We look after chemical vapour deposition tools that put tungsten on 150 mm wafers, and the fabs need a heater pedestal for them: it carries one wafer face up, holds it and heats it, on a stem through the chamber floor. Plan for 200 a year at a unit cost under $3,000.

It must fit the tool's water-cooled lift hub: 52 mm H8 bore, 6 mm key, and a recess that traps a shoulder 60 mm across and 6.5 mm thick, centred 77 mm from the stem's end. Overall height is 305 mm. Looking at the stem's end with the key at the top, the hub has 8.1 mm gas ports for argon on the axis and suction 12 mm below, a 6 mm D-shaped thermocouple socket (four poles, control and safety cut-out) 12 mm above, 4 mm power contacts 11 mm either side, and a 4 mm earth contact 10.5 mm left and 11.5 mm down. Four lift pins need 5 mm guides on a 123 mm circle, 49° and 131° either side of the key. Wafers are SEMI M1, flat towards the key.

The wafer face must reach 430 °C within 45 minutes and stay within ±5 °C, from 208 V on a 15 A circuit. The chamber is pumped down to 0.01 mbar and runs at 11 kPa, and suction gives 3 kPa; hold the wafer with at least 60 N. The robot can be 1 mm off, and the hot wafer must sit within 1 mm of centre. Argon has to keep deposit off the wafer's edge, even within ±5% all round. The vacuum side sees WF6 and NF3 plasma, and may leak at most 1e-9 mbar l/s of helium. Stay under 200 mm across and 5 kg. The hub can carry away 300 W. Seals, thermocouple and contacts must come out with hand tools.

**Design reasoning**

**What the hub and the wafer settle**

The hub fixes the stem's outside, the height of 305 mm and the layout of the stem's end. I rate the face at 480 °C, 50 above the process. Heights below count from the platen's wafer-side rim towards the stem's end.

With the stem's inside open to room air, the air pushes the pedestal into the chamber with 0.101 MPa × π/4 × 52² = 215 N. That is more than its weight of about 40 N, so the shoulder must hold both ways.

**Layout: a welded aluminium body with air inside**

1. **Aluminium 6061 for platen and stem.** An aluminium nitride heater would stand more heat, but it doesn't fit a $3,000 unit. Stainless steel conducts about a ninth as well, so the same heat flow would make nine times the temperature difference across the wafer. A stainless stem also can't be fusion welded to an aluminium platen.

2. **A bought tubular element, pressed into a groove.** Casting one in needs a mould and leaves pores facing the vacuum. Instead, platen and cap have half-round beds of 6.0 mm for a 6.1 mm sheath, so they grip it all round. The groove opens only into the stem, so element and wiring stay in air.

3. **Two loops, 93 and 147 mm across.** One 147 mm loop is 462 mm long, and 1,800 W would load its sheath with 20 W/cm². The two loops give 780 mm of heated length and 12 W/cm². The longer outer loop puts most heat near the rim, where most is lost. Bends of 13.5 mm are 2.2 sheath diameters. Between bed and wafer seat lie 32 mm of aluminium, more than the 27 mm between the loops, to spread the heat.

4. **A thin sheath beside the lift guides.** The cap's seam swings out round each guide to radius 69.5. An 8.2 mm sheath would reach in to 69.4 and leave no cap there. With 6.1 mm, about 0.9 mm remains.

**Holding the wafer and keeping its edge clean**

5. **Suction, not a clamp ring.** A ring would cover part of the wafer and need a drive. Nine ring grooves, linked by eight spokes, reach out to radius 53: 8 kPa × π × 53² gives 71 N. The lift holes lie outside them, behind a 4.5 mm sealing land.

6. **A tight pocket with sloped lugs.** The pocket is 150.3 mm, just over the largest 150.2 mm wafer. Aluminium outgrows silicon by about (25 − 3.6) × 10⁻⁶ × 460 × 150 = 1.5 mm, so the hot play at the lugs' foot is 1.8 mm, or 0.9 mm off centre. Towards the flat it would be about 0.5 mm more, because the pocket also takes SEMI's shortest flat, 55 mm. So two of the twelve lugs catch the wafer's round edge close beside the flat's ends and hold it to 1.0 mm there. Sloped at 60°, the lugs open the pocket to 152.6 mm at the rim and catch a wafer 1.3 mm off.

7. **Argon through a narrow slit.** It passes from the central tube through eight 2 mm channels to a manifold round the rim, then through 24 nozzles of 1.5 mm into a groove under the wafer. It leaves over a land 0.7 mm wide and 0.15 mm below the wafer, into gutters between the lugs. This slit evens out the flow, so the wafer must cover it even off centre. The smallest wafer, 149.8 mm cold, can lie 1.1 mm off at 480 °C. Its round edge is then at radius 75.0 − 1.1 = 73.9, and the longest flat, 60 mm, at 68.7 − 1.1 = 67.6. The hot land ends inside both, at 72.9 and 67.1. If it lay 1.2 mm further out, it would be bare along the flat.

8. **An outer ring closes the manifold.** The channels can then be drilled straight in from the rim, without eight plugs. The ring sits on two 3 mm lands, each welded right through, so no crevice stays.

**A stem that is hot at one end and sealed at the other**

9. **A thin tube.** Its 3.85 mm wall has 579 mm² of section. From 480 to 100 °C over 199 mm it leads about 0.17 × 579 × 380 / 199 = 190 W. An 8 mm wall would lead 356 W, over the hub's limit. The wall is thinnest in the collar groove, 2.0 mm, where 215 N over 289 mm² makes 0.7 MPa.

10. **Two outside diameters.** The cooled end is 51.9 mm and centres the stem. The vacuum side is 51.7 mm, so it still has 0.15 mm of play if it runs 120 K hotter than the hub. The O-ring groove leaves 2.65 mm for a 3.5 mm cord, a squeeze of 24%.

11. **A clamped shoulder in two halves.** A rib turned on the stem would save four pieces, but a worn one would scrap the whole weldment. The halves sit in a groove, so its side carries the load and not friction.

**Wiring that can be taken apart**

12. **Cold seals.** Unheated legs bring the element's end seals to height 200. On a straight temperature gradient that is about 200 °C; they are rated for 500 °C.

13. **Sliding contacts.** The stem outgrows the element by an estimated 0.5 mm. Each gilt contact therefore ends in four spring fingers, 3.3 mm at the crest, in a 3.2 mm bore in a nickel rod. Plugging forces go through a ceramic head into the stem's web, unplugging forces into the PEEK terminal block. Neither loads the end seals except by the fingers' friction.

14. **Earth first.** The earth pin stands 2.5 mm higher than the power pins.

15. **A sprung duplex thermocouple.** Its tip presses on a well floor 4 mm below the wafer seat. A flat keys it in the block. One junction serves control, the other the safety cut-out.

**Making 200 a year**

- Platen, ring and stem: turned from bar, then milled and drilled where needed. No moulds to pay for. Seat corners of 4.5 mm take an 8 mm cutter.
- Cap and collar halves: milled from plate.
- Gas tubes and thermocouple guide: stock 8 × 4 mm tube, turned at the end.
- Rods and pins: turned; the contacts are slit, tumbled and gilded.
- Insulating tubes and lift sleeves: pressed and fired alumina, the sleeves ground.
- Terminal block: sawn and milled PEEK.
- Thermocouple spring: coiled from stainless wire.
- Bought: element, thermocouple, O-rings, screws, washers and snap rings.

**Order of assembly: furnace first, element second**

1. Braze gas tubes and guide into the platen. This must come first, as brazing aluminium is too hot for the end seals.
2. Weld the rods to the element's cold pins, to a height gauge.
3. Lay the element in, press the cap on and weld it by electron beam. Weld the outer ring.
4. Lower the stem over tubes and rods; cones under its web lead them in. Weld its flange.
5. Stress relieve, then finish both faces, so that welding can't distort the seat afterwards. Anodise and clean.
6. Fit lift sleeves and snap rings, earth pin, insulating tubes, contacts, thermocouple, spring and terminal block.
7. Fit collar and O-rings.

**Check against the brief**

- Hub, port, contact and lift-pin sizes, height of 305 mm and flat towards the key: met. The stem is 51.9 mm, its key slot 6.05 mm, the shoulder 60 × 6.5 mm at 305 − 228 = 77 mm, the lift circle 2 × 61.5 = 123 mm.
- Across: met, 180 mm of 200. Mass: met, 4.05 kg of 5.
- Circuit: met, 1,800 / 208 = 8.7 A of 15.
- Holding force: met at 11 kPa, 71 N less about 2 N of purge pressure, against 60 N.
- Robot error of 1 mm: met, 1.3 mm, or 1.2 mm for the largest wafer. Hot centring: missed by the smallest wafer. Even with the lugs beside the flat's ends it can lie up to 1.0 mm off at 430 °C, with nothing to spare, and 1.1 mm at 480 °C. Its rounded edge meets the slope above the foot. A full round adds about 0.15 mm of play, so a 150.0 mm wafer can just miss too, though the purge land stays covered. This has to be measured hot. A pocket of 149.8 mm would take off 0.25 mm, but the largest wafer would fit it only on a platen above about 150 °C. How cold a platen your tool ever loads has to be settled first.
- 430 °C in 45 minutes: to be tested. I estimate losses of 1,300 W at full heat and 30 minutes.
- ±5 °C across the wafer: to be tested, above all at its edge, where the outer 5 mm lie off the seat.
- Purge within ±5%: likely missed as drawn, and to be tested; the estimate is ±1.5% for a centred wafer over an even slit. But flow goes with the slit's cube, so 0.15 × 5% / 3 = 0.0025 mm of unevenness uses up the ±5%, and milling hardly holds that. A deeper slit with narrower nozzles has to be worked out before release. A wafer that lies 1.1 mm off still covers the whole land. It also covers 1.1 mm more or less of the gutters, but they are 1 mm deep under the wafer, so that changes the flow by only (1.1 / 1³) / (0.7 / 0.15³) = 0.5%. The lugs beside the flat's ends narrow the argon's way out, so the test must look there first.
- Leak rate: to be tested on each weldment.
- Heat into the hub: to be tested; about 190 W by the stem and up to 20 W by the gas tubes.
- Hand tools: met. The O-rings pull off, then a 3 mm key frees the terminal block, and with it power contacts and thermocouple; the earth pin has a 6 mm hexagon.
- WF6 and NF3 plasma: to be tested. The vacuum side has no plastic, paint or grease, only metal, alumina and the FKM seals.
- Cost: not costed. Prices for element, brazing, welding and machining must first be summed against the $3,000. Aluminium, stock tube, a bought element and no moulds serve it.

Weak spots, all still open:

- A failed element means a rebuild; whether the fabs can live with that is to be asked.
- Brazing and service anneal the platen, so it has little strength left when hot. Its creep under 1 bar at 480 °C has to be calculated.
- O-rings, spring and terminal block stay near 100 °C only while the hub is cooled. If its water fails, spoilt seals can let moist air into the WF6 and form toxic hydrogen fluoride, so the pedestal may run only on a tool with a flow switch in the hub's water that cuts off heater and WF6. Whether the platen's stored heat still spoils the seals has to be tested.
- Purge may run only while the wafer is clamped, or it lifts the wafer. So does suction while the chamber is below 3 kPa. The tool needs an interlock for the argon, and a valve that then joins the suction line to the chamber.
- The wall between lift guide and cap is 2.6 mm at the snap ring. A sectioned trial weld must show that the seam stays out of the guide.

The model has neither the smaller pocket nor the deeper slit and narrower nozzles; it keeps 150.3 mm, 0.15 mm and 1.5 mm.

design.py (build123d, millimetres) builds the pieces and their assembly, and ends with product, the parts list, where each made piece names the folder of its shop programs. Its other words: bodies: what moves as one, the first standing still; joins: how the copies of a body hold; flexible: thin and springy; order: each copy with the way it comes from, and how far; part_of: the larger machine; yearly: how many are made in a year; spec: the ratings, loads, sizes and flows of such a product.

FILE: design.py
import math

from build123d import *


# Platen. It stands on its wafer face; heights count from there.
PLATEN_R, PLATEN_H, PLATEN_TURN = 90, 52, -5
SEAM_Z, NECK_R, NECK_CHAMFER, EDGE = 27.5, 83, 1.5, 0.5
LINE_Z, LINE_W, LINE_DEEP = 5.5, 0.8, 0.3
RING_TOP_R, RING_H, RING_ROUND = 86.5, 25, 1
RING_LAND, RING_RELIEF = 3, 1  # the ring bears on two lands that are welded right through, so no crevice stays
RELIEF_H = PLATEN_H - NECK_CHAMFER - RING_LAND - SEAM_Z

# Wafer face, for a SEMI M1 wafer, 150 x 0.675. Pocket and purge follow its flat.
WAFER_D, FLAT, FLAT_SHORTEST = 150, 57.5, 55
POCKET_D, POCKET_DEEP, POCKET_SLOPE = 150.3, 2, 30  # the least that takes the wafer cold
MOAT_R, MOAT_W, MOAT_Z = 70.6, 1.5, 5  # purge groove, so far in that a hot wafer off centre still covers the land
THROTTLE_W, THROTTLE = 0.7, 0.15  # the land outside it leaves a slit under the wafer that evens out the flow
GUTTER_W, GUTTER_Z, LUGS, LUG_W = 5, 3, 12, 3  # the gas leaves round the wafer's edge, between sloped lugs
CHUCK_RADII, CHUCK_W, CHUCK_DEEP, SPOKES = range(12, 53, 5), 2, 0.4, 8  # vacuum grooves
GUTTER_R = MOAT_R + THROTTLE_W + (MOAT_W + GUTTER_W) / 2
FOOT_R = POCKET_D / 2 - THROTTLE * math.tan(math.radians(POCKET_SLOPE))
FLAT_END = math.degrees(math.asin(FLAT / WAFER_D))

# Gas ways
PURGE_AT, VACUUM_AT, VACUUM_D = (0, 0), (0, -CHUCK_RADII[0]), 3
PLENUM_D, PLENUM_Z = 6.5, 28
CHANNEL_D, CHANNEL_Z, CHANNELS = 2, 30, 8
MANIFOLD_R, MANIFOLD_W = 80, 5
NOZZLE_D, NOZZLE_R, NOZZLES = 1.5, 82, 24
TUBE_D, TUBE_BORE, TUBE_L, SOCKET_Z, BRAZE_PLAY = 8, 4, 260, 42, 0.15
SPIGOT_ROOT, SPIGOT_GROOVE, SPIGOT_NOSE = 5.85, 2.1, 3  # groove after ISO 3601-2, 24 % of squeeze in the hub's ports of 8.1
SPIGOT_RING = (5.7, 1.5)

# Lift-pin guides
LIFT_R, LIFT_ANGLE, LIFT_D = 61.5, 41, 5
LIFT_WALL = 3  # the cap's seam swings out round each guide
LIFT_CLEAR, LIFT_SINK = 5.5, 8  # the pins run in the sleeves only, and their heads sink in
SLEEVE_D, SLEEVE_NOSE_D = 10, 8
SLEEVE_L, SLEEVE_NOSE_L, SLEEVE_PLAY = 28, 2, 0.15
SNAP_WIRE, SNAP_GROOVE, SNAP_GAP = 0.8, 1, 35  # DIN 7993 B10, in a square groove from a disc cutter
PICK_D, PICK_DEEP = 4, 3  # a notch lets a pick behind the ring

# Heating element and its cap
INNER_R, OUTER_R, CAP_W = 46.5, 73.5, 12
ELEMENT_Z, RETURN_ANGLE, LEAD_X, COLD_Y, STRAIGHT = 37, 125, 11, 19, 8
SHEATH_D, SHEATH_TOP = 6.1, 200  # unheated legs bring the end seals to the cool end of the stem
BED_D = 6  # platen and cap press the sheath, so that its heat passes
END_SEAL_D, END_SEAL_L, COLD_PIN_D, COLD_PIN_L = 5.5, 8, 2.5, 23
TONGUE_Y, CAP_ROUND, CAP_PLAY = 17.5, 4.5, 0.05  # covers the leads behind the stem
BEND_R, MID_R = (OUTER_R - INNER_R) / 2, (OUTER_R + INNER_R) / 2
INNER_ANGLE = math.degrees(math.acos((BEND_R + LEAD_X) / (INNER_R - BEND_R)))

# Stem
HUB_D = 52  # H8 bore of the chamber's water-cooled lift hub
PILOT_PLAY, HOT_PLAY = 0.1, 0.3  # the cooled end centres the stem; on the vacuum side it grows by 0.15
PILOT_D, STEM_D, STEM_TOP, STEM_LEAD = HUB_D - PILOT_PLAY, HUB_D - HOT_PLAY, 305, (0.6, 1.5)
KEY_W, KEY_L = 6.05, 18  # takes the hub's 6 mm key before any contact meets
WELD_PLAY = 0.1  # on the diameters of flange and neck
FLANGE_D, FLARE, BEAD = 68, 4.5, 1
STEM_Z, STEM_BORE, MOUTH_D, WEB_Z, WEB_TOP = 48, 44, 42, 252, 278  # the thin wall leads little heat to the hub
PASS_D, PASS_CONE = 8.6, 10.6  # cones lead tubes and rods into the web
SEAL_Z, SEAL_ROOT, SEAL_W = 278, 46.7, 4.7  # groove after ISO 3601-2, 24 % of squeeze in the hub
STEM_RING = (46.5, 3.5)

# Collar. The hub traps it both ways: weight bears down, the air pushes the stem into the chamber.
COLLAR_D, COLLAR_W, COLLAR_Z, COLLAR_EDGE, SLIT, SLIT_TURN = 60, 6.5, 228, 0.3, 0.8, -121
COLLAR_BORE, COLLAR_GROOVE = 48, 6.6  # the halves clamp the floor of a groove
SCREW_D, SCREW_L, SCREW_CLEAR, SCREW_SEAT, SCREW_POCKET = 2.5, 8, 2.7, 2.5, 5
SCREW_CORE, SCREW_TAPPED, SCREW_DRILLED = 2.05, 6.2, 7.5
VENT_D, VENT_Y = 1, 7.6  # lets the blind thread pump down
SCREW_R = (COLLAR_D + COLLAR_BORE) / 4

# Conductors. Each contact is captive between insulating tube and terminal block;
# its split tail slides in the rod as the stem outgrows the element.
ROD_D, ROD_L, ROD_SOCKET, GAP = 5, 60, 6, 0.1
ROD_SET = 1  # the rod is slid on the cold pin to a height gauge before it is welded
ROD_Z = SHEATH_TOP + COLD_PIN_L - ROD_SOCKET + ROD_SET
JACK_D, JACK_DEEP, JACK_CONE = 3.2, 12, 4.2
INSULATOR_D, INSULATOR_BORE, INSULATOR_L, INSULATOR_HEAD_D, INSULATOR_HEAD_H = 8, 5.6, 68, 10, 4
PIN_D, PIN_L, PIN_TIP, PIN_COLLAR_D, PIN_COLLAR_H = 4, 18, 0.8, 7.5, 2  # 4 mm round contacts
TAIL_D, TAIL_L, TAIL_CREST, TAIL_TIP, TAIL_RAMP, TAIL_SLIT = 3, 12, 3.3, 2.6, 1, (0.5, 10)  # slit crosswise into four spring fingers
EARTH_AT, EARTH_SHANK, EARTH_AF, EARTH_HEX_H = (-10.5, -11.5), 10, 6, 8
EARTH_L, EARTH_RELIEF = 16.5, (3, 1.5)  # stands above the power pins, to meet first
FLAT_WASHER, LOCK_WASHER, LOCK_SPLIT = (9, 4.3, 0.8), (7, 4.1, 1.2), 0.3  # ISO 7089 and DIN 7980, M4; the split is drawn square

# Terminal block
BLOCK_D, BLOCK_H, BLOCK_FIT, BLOCK_PLAY = MOUTH_D - 0.3, 12, 0.05, 0.2  # fit and play a side
BLOCK_POCKET = INSULATOR_HEAD_H + PIN_COLLAR_H + BLOCK_PLAY
BOLTS = [(EARTH_AT[0], -EARTH_AT[1]), (-EARTH_AT[0], EARTH_AT[1])]
BOLT_D, BOLT_L, BOLT_PITCH, BOLT_CLEAR, BOLT_SINK = 4, 16, 0.7, 4.3, (7.5, 4.2)
WEB_TAPPED, WEB_DRILLED = 10, 13  # for the block's screws and the earth pin

# Thermocouple
PROBE_AT, PROBE_D, PROBE_ROUND = (0, 12), 3, 1
WELL_D, WELL_Z, WELL_CONE = 3.2, 6, 4.6
PROBE_BODY_D, PROBE_FLAT, PROBE_COLLAR_H, PROBE_TOP = 6, 1, 2, 302  # the flat keys it in the block and polarises its plug
POLE_D, POLE_L, POLE_PITCH = 0.8, 6, 1.8
GUIDE_L, GUIDE_CONE = 217, 7.5  # it ends in the web, in a funnel
SPRING_D, SPRING_WIRE, SPRING_L, SPRING_FREE = 8, 0.8, 20, 27
SPRING_Z = WEB_TOP + BLOCK_POCKET - SPRING_L

SCREW_HEADS = {2.5: (4.5, 2), 4: (7, 3)}  # ISO 4762: head and key
UP = (Align.CENTER, Align.CENTER, Align.MIN)
DOWN = (Align.CENTER, Align.CENTER, Align.MAX)


def polar(r, angle):
    return r * math.cos(math.radians(angle)), r * math.sin(math.radians(angle))


LEADS = [(-LEAD_X, 0), (LEAD_X, 0)]
PORTS = [PURGE_AT, VACUUM_AT]
PASSES, TAPPED = [*PORTS, PROBE_AT, *LEADS], [EARTH_AT, *BOLTS]
LIFT_ANGLES = [side + way * LIFT_ANGLE for side in (0, 180) for way in (1, -1)]
LIFTS = [polar(LIFT_R, angle) for angle in LIFT_ANGLES]
PICKS = [polar(LIFT_R, angle + math.degrees(SLEEVE_D / 2 / LIFT_R)) for angle in LIFT_ANGLES]
# The heated path runs out to the outer loop, round it, back round the inner loop and in.
# Its bends (radius, degrees to the left) have a straight between them for the bender's clamp.
SKEW = math.degrees(math.atan(STRAIGHT / MID_R))
OUTER_ANGLE = math.degrees(math.acos((BEND_R - LEAD_X) / math.hypot(MID_R, STRAIGHT)))
OUT_Y = polar(math.hypot(MID_R, STRAIGHT), OUTER_ANGLE)[1]
IN_Y = math.sqrt((INNER_R - BEND_R) ** 2 + STRAIGHT ** 2 - (BEND_R + LEAD_X) ** 2)
EXIT_ANGLE = math.degrees(math.atan(IN_Y / (BEND_R + LEAD_X)) - math.atan(STRAIGHT / (INNER_R - BEND_R)))
BENDS = [(BEND_R, OUTER_ANGLE - SKEW - 180), (OUTER_R, RETURN_ANGLE - OUTER_ANGLE + 2 * SKEW - 360), (BEND_R, -180),
         (INNER_R, 360 + EXIT_ANGLE - RETURN_ANGLE - SKEW), (BEND_R, 180 - EXIT_ANGLE)]


def heated_path():
    with BuildLine() as path:
        last = Line((-LEAD_X, COLD_Y), (-LEAD_X, OUT_Y))
        for (radius, angle), straight in zip(BENDS, [STRAIGHT] * 4 + [IN_Y - COLD_Y]):
            bend = JernArc(last @ 1, last % 1, radius, angle)
            last = Line(bend @ 1, bend @ 1 + straight * (bend % 1))
    return Pos(Z=ELEMENT_Z) * path.wire()


def lead_path(x):
    with BuildLine() as path:
        FilletPolyline((x, 0, SHEATH_TOP), (x, 0, ELEMENT_Z), (x, COLD_Y, ELEMENT_Z), radius=BEND_R)
    return path.wire()


def element(d):
    path = Wire([*lead_path(-LEAD_X).edges(), *heated_path().edges(), *lead_path(LEAD_X).edges()])
    with BuildPart() as rod:
        with BuildSketch(Plane(path @ 0, z_dir=path % 0)):
            Circle(d / 2)
        sweep(path=path)
    return rod.part


def tube(d, bore, length):
    with BuildPart() as part:
        Cylinder(d / 2, length, align=UP)
        Hole(bore / 2)
    return part.part


def cap_outline(play=0):
    """Two bands over the loops, a bridge over the return bend and a tongue over the leads."""
    half = CAP_W / 2 - play
    x, y = LEAD_X + half, polar(INNER_R - BEND_R, INNER_ANGLE)[1]
    with BuildLine() as island:
        CenterArc((0, 0), MID_R, RETURN_ANGLE, 360 + OUTER_ANGLE - RETURN_ANGLE)
    with BuildSketch() as outline:
        Circle(OUTER_R + half)
        SlotArc(island.wire(), 2 * (BEND_R - half), mode=Mode.SUBTRACT)
        with Locations(LIFTS):
            Circle(SLEEVE_D / 2 + LIFT_WALL + play, mode=Mode.SUBTRACT)
        fillet([v for v in outline.vertices(Select.LAST) if math.hypot(v.X, v.Y) < OUTER_R - half + CAP_PLAY], CAP_ROUND - play)
        with BuildLine():
            FilletPolyline((-x, y), (-x, TONGUE_Y + play), (x, TONGUE_Y + play), (x, y), radius=CAP_ROUND - play)
            left, right = [JernArc((side * x, y), (0, 1), BEND_R - half, side * (INNER_ANGLE - 180)) for side in (-1, 1)]
            ThreePointArc(left @ 1, (0, half - INNER_R), right @ 1)
        make_face(mode=Mode.SUBTRACT)
    return outline.sketch


def flat_drop(length):
    return (WAFER_D - math.sqrt(WAFER_D ** 2 - length ** 2)) / 2


def wafer_line(r, flat=FLAT):
    """Runs parallel to the wafer's edge and its flat."""
    y = r - flat_drop(flat)
    x = math.sqrt(r ** 2 - y ** 2)
    with BuildLine() as line:
        ThreePointArc((-x, y), (0, -r), (x, y))
        Line((x, y), (-x, y))
    return line.wire()


def gutter_lines():
    """One gutter lies along the flat, between the two lugs that clock the wafer; the others are arcs.
    A round gutter at each end of the flat parts these lugs from the two that catch the round edge."""
    r, gap = GUTTER_R, LUG_W + GUTTER_W
    lug = math.degrees(gap / r)
    pitch = (360 - 2 * FLAT_END - lug) / (LUGS - 3)
    with BuildLine() as lines:
        Line((FLAT / 2 - gap, r - flat_drop(FLAT)), (gap - FLAT / 2, r - flat_drop(FLAT)))
        for i in range(LUGS - 3):
            CenterArc((0, 0), r, 90 + FLAT_END + lug + i * pitch, pitch - lug)
    return lines.edges()


def nozzles():
    """Each nozzle's mouth in the purge groove, and its way to the manifold."""
    for angle in range(0, 360, 360 // NOZZLES):
        x, y = polar(MOAT_R, angle)
        mouth = Vector(x, min(y, MOAT_R - flat_drop(FLAT)), GUTTER_Z)
        yield mouth, Vector(*polar(NOZZLE_R, angle), SEAM_Z) - mouth


def make_platen():
    seat, bed = cap_outline(), element(BED_D)
    neck = NECK_R - WELD_PLAY / 2
    with BuildPart() as platen:
        with BuildSketch(Plane.XZ):
            Polygon((0, 0), (PLATEN_R - EDGE, 0), (PLATEN_R, EDGE), (PLATEN_R, SEAM_Z - EDGE), (PLATEN_R - EDGE, SEAM_Z), (MANIFOLD_R, SEAM_Z),
                    (MANIFOLD_R, SEAM_Z + MANIFOLD_W), (neck, SEAM_Z + MANIFOLD_W), (neck, PLATEN_H - NECK_CHAMFER),
                    (neck - NECK_CHAMFER, PLATEN_H), (FLANGE_D / 2, PLATEN_H), (FLANGE_D / 2, STEM_Z), (0, STEM_Z), align=None)
            with Locations((PLATEN_R, LINE_Z + LINE_W / 2)):
                Rectangle(2 * LINE_DEEP, LINE_W, mode=Mode.SUBTRACT)
        revolve()
        # Sloped pocket down to the throttle land, purge groove, gutters, and the seat inside them
        extrude(Pos(Z=POCKET_DEEP + THROTTLE) * Face(wafer_line(FOOT_R, FLAT_SHORTEST)), POCKET_DEEP + THROTTLE, (0, 0, -1),
                taper=-POCKET_SLOPE, mode=Mode.SUBTRACT)
        extrude(Face(wafer_line(MOAT_R + MOAT_W / 2)), MOAT_Z, mode=Mode.SUBTRACT)
        with BuildSketch():
            for line in gutter_lines():
                SlotArc(line, GUTTER_W)
            with Locations([polar(GUTTER_R, 90 + way * FLAT_END) for way in (1, -1)]):
                Circle(GUTTER_W / 2)
        extrude(amount=GUTTER_Z, mode=Mode.SUBTRACT)
        extrude(Pos(Z=POCKET_DEEP) * Face(wafer_line(MOAT_R - MOAT_W / 2)), MOAT_Z - POCKET_DEEP)
        with BuildSketch(Plane.XZ), Locations([(r, POCKET_DEEP) for r in CHUCK_RADII]):
            Rectangle(CHUCK_W, 2 * CHUCK_DEEP)
        revolve(mode=Mode.SUBTRACT)
        # Spokes link the vacuum grooves.
        with BuildSketch(), PolarLocations((CHUCK_RADII[0] + CHUCK_RADII[-1]) / 2, SPOKES):
            Rectangle(CHUCK_RADII[-1] - CHUCK_RADII[0], CHUCK_W)
        extrude(amount=POCKET_DEEP + CHUCK_DEEP, mode=Mode.SUBTRACT)
        # Seat of the cap, slots for the rising leads, bed of the element
        extrude(Pos(Z=ELEMENT_Z) * seat, PLATEN_H, mode=Mode.SUBTRACT)
        with BuildSketch(*[Plane.YZ.offset(x) for x, _ in LEADS]), Locations((0, ELEMENT_Z)):
            RectangleRounded(INNER_R, PLATEN_H, BEND_R, align=Align.MIN)
        extrude(amount=BED_D / 2, both=True, mode=Mode.SUBTRACT)
        add(bed, mode=Mode.SUBTRACT)
        # Tube sockets, purge plenum, suction hole, thermocouple well
        for at, d, floor in ((PURGE_AT, PLENUM_D, PLENUM_Z), (VACUUM_AT, VACUUM_D, 0), (PROBE_AT, WELL_D, WELL_Z)):
            with Locations((*at, STEM_Z)):
                CounterBoreHole(d / 2, (TUBE_D + BRAZE_PLAY) / 2, STEM_Z - SOCKET_Z, STEM_Z - floor)
        with Locations((*PROBE_AT, SOCKET_Z)):
            CounterSinkHole(WELL_D / 2, WELL_CONE / 2, WELL_CONE, 90)
        # Purge channels and nozzles
        with Locations((0, 0, CHANNEL_Z)), PolarLocations(NECK_R, CHANNELS, 180 / CHANNELS):
            Cylinder(CHANNEL_D / 2, NECK_R - PLENUM_D / 2 + EDGE, rotation=(0, -90, 0), align=UP, mode=Mode.SUBTRACT)
        for mouth, way in nozzles():
            with Locations(Plane(mouth + way / 2, z_dir=way)):
                Cylinder(NOZZLE_D / 2, way.length + NOZZLE_D, mode=Mode.SUBTRACT)
        # Lift-pin holes
        with Locations(LIFTS):
            with Locations(Pos(Z=POCKET_DEEP) * Rot(X=180)):
                CounterSinkHole(LIFT_CLEAR / 2, LIFT_SINK / 2, counter_sink_angle=90)
            with Locations((0, 0, PLATEN_H)):
                Hole(SLEEVE_D / 2, SLEEVE_L)
            with Locations((0, 0, PLATEN_H - SLEEVE_NOSE_L)):
                Cylinder((SLEEVE_D + SNAP_WIRE) / 2, SNAP_GROOVE, align=UP, mode=Mode.SUBTRACT)
        with Locations((0, 0, PLATEN_H)), Locations(PICKS):
            Hole(PICK_D / 2, PICK_DEEP)
    return platen.part


def make_groove_cap():
    outline, bed = cap_outline(CAP_PLAY), element(BED_D)
    with BuildPart() as cap:
        extrude(outline, PLATEN_H - ELEMENT_Z)
        add(Pos(Z=-ELEMENT_Z) * bed, mode=Mode.SUBTRACT)
        with Locations((0, 0, STEM_Z - ELEMENT_Z)):
            Cylinder(FLANGE_D / 2, PLATEN_H, align=UP, mode=Mode.SUBTRACT)
    return cap.part


def ring_section():
    with BuildSketch() as section:
        Polygon((PLATEN_R - EDGE - RING_LAND, 0), (PLATEN_R - EDGE, 0), (PLATEN_R, EDGE), (RING_TOP_R, RING_H), (NECK_R, RING_H),
                (NECK_R, RELIEF_H), (NECK_R + RING_RELIEF, RELIEF_H), align=None)
        fillet(section.vertices().sort_by_distance((RING_TOP_R, RING_H))[0], RING_ROUND)
    return section.sketch


def make_outer_ring():
    with BuildPart() as ring:
        revolve(Plane.XZ * ring_section())
    return ring.part


def make_stem():
    r, pilot, rim = STEM_D / 2, PILOT_D / 2, (FLANGE_D - WELD_PLAY) / 2
    back, under, web, seal, top = [z - STEM_Z for z in (PLATEN_H + BEAD, WEB_Z, WEB_TOP, SEAL_Z, STEM_TOP)]
    with BuildPart() as stem:
        with BuildSketch(Plane.XZ) as section:
            Polygon((0, under), (STEM_BORE / 2, under), (STEM_BORE / 2, 0), (rim, 0), (rim, back), (r + FLARE, back), (r, back + FLARE),
                    (r, seal), (pilot, seal), (pilot, top - STEM_LEAD[1]), (pilot - STEM_LEAD[0], top),
                    (MOUTH_D / 2 + EDGE, top), (MOUTH_D / 2, top - EDGE), (MOUTH_D / 2, web), (0, web), align=None)
            fillet(section.vertices().sort_by_distance((rim, back))[0], BEAD)
            for z, root, width in ((SEAL_Z, SEAL_ROOT, SEAL_W), (COLLAR_Z, COLLAR_BORE, COLLAR_GROOVE)):
                with Locations((r, z - STEM_Z)):
                    Rectangle(STEM_D - root, width, mode=Mode.SUBTRACT)
        revolve()
        # The web steadies tubes and conductors, and is tapped for terminal block and earth pin.
        with Locations(PASSES), Locations(Pos(Z=under) * Rot(X=180)):
            CounterSinkHole(PASS_D / 2, PASS_CONE / 2, counter_sink_angle=90)
        with Locations((0, 0, web)), Locations(TAPPED):
            CounterBoreHole((BOLT_D - BOLT_PITCH) / 2, BOLT_D / 2, WEB_TAPPED, WEB_DRILLED)
        with Locations((0, pilot, top)):
            Box(KEY_W, pilot, KEY_L, align=DOWN, mode=Mode.SUBTRACT)
    return stem.part


def make_collar_half():
    with BuildPart() as half:
        Cylinder(COLLAR_D / 2, COLLAR_W)
        chamfer(half.edges().filter_by(GeomType.CIRCLE), COLLAR_EDGE)
        Hole(COLLAR_BORE / 2)
        split(bisect_by=Plane.ZX.offset(SLIT / 2))
        # The screw's head lies in a notch that is open outward.
        with BuildSketch(Plane.XZ.offset(-SCREW_SEAT)), Locations((SCREW_R + SCREW_POCKET / 2, 0)):
            SlotCenterToCenter(SCREW_POCKET, SCREW_POCKET)
        extrude(amount=-COLLAR_D / 2, mode=Mode.SUBTRACT)
        with Locations(Plane((SCREW_R, SCREW_SEAT, 0), z_dir=(0, 1, 0))):
            Hole(SCREW_CLEAR / 2)
        with Locations(Plane((-SCREW_R, SLIT / 2, 0), z_dir=(0, -1, 0))):
            CounterBoreHole(SCREW_CORE / 2, SCREW_D / 2, SCREW_TAPPED, SCREW_DRILLED)
        with Locations((-SCREW_R, VENT_Y, COLLAR_W / 2)):
            Hole(VENT_D / 2, COLLAR_W / 2)
    return half.part


def make_sheath():
    # Coil, cold ends and magnesia lie inside, and are left undrawn
    return element(SHEATH_D)


def make_end_seal():
    return tube(END_SEAL_D, COLD_PIN_D, END_SEAL_L)


def make_cold_pin():
    with BuildPart() as pin:
        Cylinder(COLD_PIN_D / 2, COLD_PIN_L, align=UP)
    return pin.part


def make_conductor_rod():
    with BuildPart() as rod:
        Cylinder(ROD_D / 2, ROD_L, align=UP)
        Hole((COLD_PIN_D + GAP) / 2, ROD_SOCKET)
        with Locations((0, 0, ROD_L)):
            CounterSinkHole(JACK_D / 2, JACK_CONE / 2, JACK_DEEP, 60)
    return rod.part


def make_insulating_tube():
    with BuildPart() as insulator:
        Cylinder(INSULATOR_HEAD_D / 2, INSULATOR_HEAD_H, align=UP)
        Cylinder(INSULATOR_D / 2, INSULATOR_L, align=DOWN)
        Hole(INSULATOR_BORE / 2)
    return insulator.part


def make_connector_pin():
    with BuildPart() as pin:
        Cylinder(PIN_D / 2, PIN_COLLAR_H + PIN_L, align=UP)
        chamfer(pin.edges().sort_by(Axis.Z)[-1], PIN_TIP)
        Cylinder(PIN_COLLAR_D / 2, PIN_COLLAR_H, align=UP)
        with BuildSketch(Plane.XZ), Locations((0, -TAIL_L)):
            Polygon((0, 0), (TAIL_TIP / 2, 0), (TAIL_CREST / 2, TAIL_RAMP), (TAIL_CREST / 2, 2 * TAIL_RAMP),
                    (TAIL_D / 2, 3 * TAIL_RAMP), (TAIL_D / 2, TAIL_L), (0, TAIL_L), align=None)
        revolve()
        with Locations((0, 0, -TAIL_L)), PolarLocations(0, 2, angular_range=180):
            Box(PIN_D, *TAIL_SLIT, align=UP, mode=Mode.SUBTRACT)
    return pin.part


def make_earth_pin():
    with BuildPart() as pin:
        Cylinder(PIN_D / 2, EARTH_HEX_H + EARTH_L, align=UP)
        chamfer(pin.edges().sort_by(Axis.Z)[-1], PIN_TIP)
        with BuildSketch():
            RegularPolygon(EARTH_AF / 2, 6, major_radius=False)
        extrude(amount=EARTH_HEX_H)
        add(shank(BOLT_D, EARTH_SHANK, *EARTH_RELIEF))
    return pin.part


def shank(d, length, relief_d, relief_l):
    with BuildPart() as part:
        with Locations((0, 0, -relief_l)):
            Cylinder(d / 2, length - relief_l, align=DOWN)
        chamfer(part.edges().sort_by(Axis.Z)[0], (d - relief_d) / 2)
        Cylinder(relief_d / 2, relief_l, align=DOWN)
    return part.part


def make_gas_tube():
    with BuildPart() as part:
        Cylinder(TUBE_D / 2, TUBE_L, align=UP)
        chamfer(part.edges().sort_by(Axis.Z)[-1], EDGE)
        Hole(TUBE_BORE / 2)
        with BuildSketch(Plane.XZ), Locations((TUBE_D / 2, TUBE_L - SPIGOT_NOSE - SPIGOT_GROOVE / 2)):
            Rectangle(TUBE_D - SPIGOT_ROOT, SPIGOT_GROOVE)
        revolve(mode=Mode.SUBTRACT)
    return part.part


def make_probe_guide():
    with BuildPart() as guide:
        Cylinder(TUBE_D / 2, GUIDE_L, align=UP)
        with Locations((0, 0, GUIDE_L)):
            CounterSinkHole(TUBE_BORE / 2, GUIDE_CONE / 2, counter_sink_angle=60)
    return guide.part


def make_probe_spring():
    return tube(SPRING_D, SPRING_D - 2 * SPRING_WIRE, SPRING_L)


def probe_section(play=0):
    with BuildSketch() as section:
        Circle(PROBE_BODY_D / 2 + play)
        split(bisect_by=Plane.XZ.offset(PROBE_FLAT - PROBE_BODY_D / 2 - play))
        fillet(section.vertices().group_by(Axis.Y)[-1], PROBE_ROUND + play)
    return section.sketch


def earth_notch(play=0):
    """The earth pin bears on the bare web."""
    with BuildSketch() as notch:
        SlotArc(Edge.make_line(EARTH_AT, 1.5 * Vector(EARTH_AT)), FLAT_WASHER[0] + 2 * (BLOCK_PLAY - play))
    return notch.sketch


def make_terminal_block():
    keyed, notch = probe_section(BLOCK_FIT), earth_notch()
    with BuildPart() as block:
        with BuildSketch():
            Circle(BLOCK_D / 2)
            with Locations(PORTS):
                Circle(PASS_D / 2, mode=Mode.SUBTRACT)
            with Locations(LEADS):
                Circle(PIN_D / 2 + BLOCK_FIT, mode=Mode.SUBTRACT)
            with Locations(PROBE_AT):
                add(keyed, mode=Mode.SUBTRACT)
            add(notch, mode=Mode.SUBTRACT)
        extrude(amount=BLOCK_H)
        with Locations(LEADS):
            Hole(INSULATOR_HEAD_D / 2 + BLOCK_PLAY, BLOCK_POCKET)
        with Locations(PROBE_AT):
            Hole(PASS_D / 2, BLOCK_POCKET)
        with Locations((0, 0, BLOCK_H)), Locations(BOLTS):
            CounterBoreHole(BOLT_CLEAR / 2, BOLT_SINK[0] / 2, BOLT_SINK[1])
    return block.part


def make_thermocouple():
    body = Pos(Z=SPRING_Z - WELL_Z) * probe_section()
    with BuildPart() as probe:
        Cylinder(PROBE_D / 2, SPRING_Z - WELL_Z, align=UP)
        fillet(probe.edges().sort_by(Axis.Z)[0], PROBE_ROUND)
        with Locations((0, 0, SPRING_Z - WELL_Z)):
            Cylinder(SPRING_D / 2, PROBE_COLLAR_H, align=DOWN)
        extrude(body, PROBE_TOP - SPRING_Z)
        chamfer(probe.edges().group_by(Axis.Z)[-1], EDGE)
        # Its plug: two poles for the controller, two for the over-temperature cut-out
        with Locations((0, 0, PROBE_TOP - WELL_Z)), GridLocations(POLE_PITCH, POLE_PITCH, 2, 2):
            Hole(POLE_D / 2, POLE_L)
    return probe.part


def make_lift_sleeve():
    with BuildPart() as sleeve:
        Cylinder((SLEEVE_D - SLEEVE_PLAY) / 2, SLEEVE_L - SLEEVE_NOSE_L, align=UP)
        Cylinder(SLEEVE_NOSE_D / 2, SLEEVE_L, align=UP)
        Hole(LIFT_D / 2)
    return sleeve.part


def make_snap_ring():
    with BuildPart() as ring:
        Torus(SLEEVE_D / 2, SNAP_WIRE / 2, major_angle=360 - SNAP_GAP)
    return ring.part


def make_flat_washer():
    return tube(*FLAT_WASHER)


def make_lock_washer():
    with BuildPart() as washer:
        add(tube(*LOCK_WASHER))
        Box(LOCK_WASHER[0], LOCK_SPLIT, LOCK_WASHER[2], align=(Align.MIN, Align.CENTER, Align.MIN), mode=Mode.SUBTRACT)
    return washer.part


def make_o_ring(bore, cord):
    with BuildPart() as ring:
        Torus((bore + cord) / 2, cord / 2)
    return ring.part


def make_screw(d, length):
    with BuildPart() as screw:
        Cylinder(d / 2, length, align=DOWN)
        Cylinder(SCREW_HEADS[d][0] / 2, d, align=UP)
        with BuildSketch(Plane.XY.offset(d)):
            RegularPolygon(SCREW_HEADS[d][1] / 2, 6, major_radius=False)
        extrude(amount=-d / 2, mode=Mode.SUBTRACT)
    return screw.part


if __name__ == "__main__":
    platen, groove_cap, outer_ring, stem = make_platen(), make_groove_cap(), make_outer_ring(), make_stem()
    collar_half, collar_screw = make_collar_half(), make_screw(SCREW_D, SCREW_L)
    sheath, cold_pin, end_seal, conductor_rod = make_sheath(), make_cold_pin(), make_end_seal(), make_conductor_rod()
    insulating_tube, connector_pin, earth_pin = make_insulating_tube(), make_connector_pin(), make_earth_pin()
    gas_tube, probe_guide, thermocouple, probe_spring = make_gas_tube(), make_probe_guide(), make_thermocouple(), make_probe_spring()
    terminal_block, block_screw = make_terminal_block(), make_screw(BOLT_D, BOLT_L)
    lift_sleeve, snap_ring = make_lift_sleeve(), make_snap_ring()
    stem_o_ring, spigot_o_ring = make_o_ring(*STEM_RING), make_o_ring(*SPIGOT_RING)
    flat_washer, lock_washer = make_flat_washer(), make_lock_washer()
    turn = Rot(Z=PLATEN_TURN)
    halves = [Location((0, 0, COLLAR_Z), SLIT_TURN + side) for side in (0, 180)]
    assembly = Compound(children=[
        turn * platen,  # Platen-1
        turn * Location((0, 0, ELEMENT_Z)) * groove_cap,  # Groove cap-1
        Location((0, 0, SEAM_Z)) * outer_ring,  # Outer ring-1
        turn * Location((0, 0, STEM_Z)) * stem,  # Stem-1
        Location((0, 0, SEAL_Z)) * stem_o_ring,  # Stem O-ring-1
        *[place * collar_half for place in halves],  # Collar half
        *[place * Location((SCREW_R, SCREW_SEAT, 0), (-90, 0, 0)) * collar_screw for place in halves],  # Collar screw
        turn * sheath,  # Sheath-1
        *[turn * Location((*at, SHEATH_TOP)) * cold_pin for at in LEADS],  # Cold pin
        *[turn * Location((*at, SHEATH_TOP)) * end_seal for at in LEADS],  # End seal
        *[turn * Location((*at, ROD_Z)) * conductor_rod for at in LEADS],  # Conductor rod
        *[turn * Location((*at, WEB_TOP)) * insulating_tube for at in LEADS],  # Insulating tube
        *[turn * Location((*at, WEB_TOP + INSULATOR_HEAD_H)) * connector_pin for at in LEADS],  # Connector pin
        turn * Location((*EARTH_AT, WEB_TOP)) * flat_washer,  # Flat washer-1
        turn * Location((*EARTH_AT, WEB_TOP + FLAT_WASHER[2])) * lock_washer,  # Lock washer-1
        turn * Location((*EARTH_AT, WEB_TOP + FLAT_WASHER[2] + LOCK_WASHER[2])) * earth_pin,  # Earth pin-1
        *[turn * Location((*at, SOCKET_Z)) * gas_tube for at in PORTS],  # Gas tube
        *[turn * Location((*at, SOCKET_Z + TUBE_L - SPIGOT_NOSE - SPIGOT_GROOVE / 2)) * spigot_o_ring for at in PORTS],  # Spigot O-ring
        turn * Location((*PROBE_AT, SOCKET_Z)) * probe_guide,  # Probe guide-1
        turn * Location((*PROBE_AT, WELL_Z)) * thermocouple,  # Thermocouple-1
        turn * Location((*PROBE_AT, SPRING_Z)) * probe_spring,  # Probe spring-1
        turn * Location((0, 0, WEB_TOP)) * terminal_block,  # Terminal block-1
        *[turn * Location((*at, WEB_TOP + BLOCK_H - BOLT_SINK[1])) * block_screw for at in BOLTS],  # Block screw
        *[turn * Location((*at, PLATEN_H - SLEEVE_L)) * lift_sleeve for at in LIFTS],  # Lift sleeve
        *[turn * Location((*at, PLATEN_H - SLEEVE_NOSE_L + SNAP_GROOVE / 2)) * snap_ring for at in LIFTS],  # Snap ring
    ])


def made(name, material, finish, **more):
    return {name: {"folder": name.lower().replace(" ", "_"), "material": material, "finish": finish, **more}}


def thread(male, d, pitch, at, z0, z1):
    return {"male": male, "d": d, "pitch": pitch, "from": [*at, z0], "to": [*at, z1]}


def copies(name, count=2):
    return [f"{name}-{i + 1}" for i in range(count)]


def lower(names, travel):
    return {"put": names, "from": [0, 0, 1], "travel": travel}


def point(at, z):
    return list(Vector(*at, z).rotate(Axis.Z, PLATEN_TURN))


# The aluminium is bought as T6; brazing and service anneal the platen and soften the stem
ALUMINIUM, ALUMINA, NICKEL = "aluminium 6061-T6", "ceramic Al2O3", "nickel alloy 200"
ELEMENT = ("tubular heating element 208 V 1800 W, 6.1 x 1135, heated 780, swaged magnesia, formed and re-pressed, "
           "dried out, brazed Kovar-alumina end seals 500 C")
WALLS = ["Platen-1", "Groove cap-1", "Outer ring-1", "Stem-1", *copies("Gas tube")]
product = {
    "name": "Heater pedestal for 150 mm wafers",
    "yearly": 200,
    "part_of": "chemical vapour deposition chamber",
    "pieces": {
        **made("Platen", ALUMINIUM, "#8b8d8c anodised aluminium"),
        **made("Groove cap", ALUMINIUM, "aluminium"),
        **made("Outer ring", ALUMINIUM, "#6c7074 anodised aluminium"),
        **made("Stem", ALUMINIUM, "aluminium",
               threads=[thread(False, BOLT_D, BOLT_PITCH, at, WEB_TOP - STEM_Z, WEB_TOP - STEM_Z - WEB_TAPPED) for at in TAPPED]),
        **made("Collar half", ALUMINIUM, "aluminium"),
        **made("Conductor rod", NICKEL, "nickel"),
        **made("Insulating tube", ALUMINA, "white ceramic"),
        **made("Connector pin", "beryllium copper", "gold"),
        **made("Earth pin", "copper CuCr1Zr", "nickel", threads=[thread(True, BOLT_D, BOLT_PITCH, (0, 0), 0, -EARTH_SHANK)]),
        **made("Gas tube", ALUMINIUM, "aluminium"),
        **made("Probe guide", ALUMINIUM, "aluminium"),
        **made("Probe spring", "stainless steel 304", "stainless steel"),
        **made("Terminal block", "PEEK", "#b9a583 plastic"),
        **made("Lift sleeve", ALUMINA, "white ceramic"),
        "Sheath": {"bought": ELEMENT, "material": "stainless steel 316L", "finish": "stainless steel", "grams": 165},
        "End seal": {"bought": ELEMENT, "material": ALUMINA, "finish": "white ceramic", "grams": 0.7},
        "Cold pin": {"bought": ELEMENT, "material": NICKEL, "finish": "nickel", "grams": 1},
        "Thermocouple": {"bought": "duplex thermocouple probe K, 3 x 256, with collar and D-shaped 4-pole plug, 900 C",
                         "material": "stainless steel", "finish": "stainless steel", "grams": 20},
        "Snap ring": {"bought": "round wire snap ring DIN 7993 B10, in a bore 10, wire 0.8", "material": "nickel alloy X-750",
                      "finish": "steel", "grams": 0.11, "flexible": True},
        "Collar screw": {"bought": "ISO4762 M2.5x8", "material": "stainless steel 316", "finish": "stainless steel"},
        "Block screw": {"bought": "ISO4762 M4x16", "material": "stainless steel 316", "finish": "stainless steel"},
        "Flat washer": {"bought": "ISO7089 M4", "material": "stainless steel 316", "finish": "stainless steel"},
        "Lock washer": {"bought": "spring lock washer M4, DIN 7980, square section, 4.1 x 7 x 1.2",
                        "material": "stainless spring steel 301", "finish": "stainless steel", "grams": 0.2},
        "Stem O-ring": {"bought": "ORING 46.5x3.5", "material": "rubber FKM", "finish": "#5a4028 rubber"},
        "Spigot O-ring": {"bought": "ORING 5.7x1.5", "material": "rubber FKM", "finish": "#5a4028 rubber"},
    },
    "bodies": {"pedestal": []},
    "joins": [
        *[[name, "Platen-1", "braze"] for name in (*copies("Gas tube"), "Probe guide-1")],  # in a vacuum furnace, the free ends in a jig
        *[[name, "Platen-1", "weld"] for name in ("Groove cap-1", "Outer ring-1", "Stem-1")],  # electron beam, with 4047 filler; the ring at both edges
        ["Stem-1", "Groove cap-1", "weld"],  # the flange's seam runs on over the tongue
        *[["Sheath-1", name, "press"] for name in ("Platen-1", "Groove cap-1")],
        *[[f"Conductor rod-{i}", f"Cold pin-{i}", "weld"] for i in (1, 2)],  # TIG, on the bench, with a heat sink on the cold pin
        *[[half, "Stem-1", "clamp"] for half in copies("Collar half")],
        *[[ring, "Platen-1", "snap"] for ring in copies("Snap ring", 4)],
    ],
    "order": [
        {"group": "brazed platen", "steps": [{"put": ["Platen-1"]}, lower([*copies("Gas tube"), "Probe guide-1"], 20)]},
        {"put": ["@brazed platen"]},
        {"group": "element", "steps": [{"put": ["Sheath-1", *copies("End seal"), *copies("Cold pin")]}, lower(copies("Conductor rod"), 20)]},
        lower(["@element"], 280),
        lower(["Groove cap-1"], 280),
        lower(["Outer ring-1"], 280),
        # Pilot wires lead the three tubes through the web, and a jig clocks the key slot to the lift guides.
        lower(["Stem-1"], 270),  # then stress relief, both faces, anodising and cleaning
        lower(copies("Lift sleeve", 4), 40),
        lower(copies("Snap ring", 4), 10),
        lower(["Flat washer-1"], 40),
        lower(["Lock washer-1"], 40),
        lower(["Earth pin-1"], 40),
        lower(copies("Insulating tube"), 100),
        lower(copies("Connector pin"), 40),
        lower(["Thermocouple-1"], 310),
        lower(["Probe spring-1"], 60),
        lower(["Terminal block-1"], 40),
        lower(copies("Block screw"), 40),
        *[{"put": [f"{name}-{i + 1}"], "from": [*polar(1, SLIT_TURN + 90 + 180 * i), 0], "travel": 40}
          for name in ("Collar half", "Collar screw") for i in (0, 1)],
        lower(copies("Spigot O-ring"), 15),
        lower(["Stem O-ring-1"], 40),
    ],
    "spec": {
        "size": [2 * PLATEN_R, 2 * PLATEN_R, STEM_TOP], "grams": 4050,
        # The sheath is hot in the platen only.
        # Fuse, relay, over-temperature cut-out and the interlock on the hub's water belong to the chamber.
        "wafer": WAFER_D, "volts": 208, "watts": 1800, "range_c": [20, 480], "mbar": 0.01, "bake_c": 150,
        "hot": {"Sheath-1": 520},
        "vacuum": WALLS,
        "wetted": [*WALLS, *copies("Lift sleeve", 4), *copies("Snap ring", 4), *copies("Collar half"), *copies("Collar screw"),
                   "Stem O-ring-1", *copies("Spigot O-ring")],
        "loads": [*[{"on": half, "newtons": 108, "way": [0, 0, 1]} for half in copies("Collar half")],  # 1 bar on the stem
                  *[{"on": pin, "newtons": 40, "way": [0, 0, -1]} for pin in copies("Connector pin")],  # plugging in
                  {"on": "Terminal block-1", "newtons": 80, "way": [0, 0, 1]}],  # unplugging
        "meets": ["Ar", "WF6", "NF3 plasma"],
        "mates": [["Platen-1", "wafer chuck 150", [0, 0, POCKET_DEEP], [0, 0, -1]], ["Stem-1", "lift hub bore 52"],
                  ["Stem-1", "lift hub key 6"], ["Thermocouple-1", "D-shaped socket 6, 4 poles"],
                  *[[name, "hub gas port 8.1"] for name in copies("Gas tube")],
                  *[[name, "round contact 4"] for name in (*copies("Connector pin"), "Earth pin-1")]],
        # Both ways run below atmosphere; their 1 bar is the air outside the tubes
        "flows": [{"of": "argon", "bar": 1, "in": point(PURGE_AT, SOCKET_Z + TUBE_L - 1), "out": point((MOAT_R, 0), GUTTER_Z + 1), "bore": 1},
                  {"of": "vacuum", "bar": 1, "in": point(VACUUM_AT, MOAT_Z), "out": point(VACUUM_AT, SOCKET_Z + TUBE_L - 1), "bore": 2.5}],
    },
}
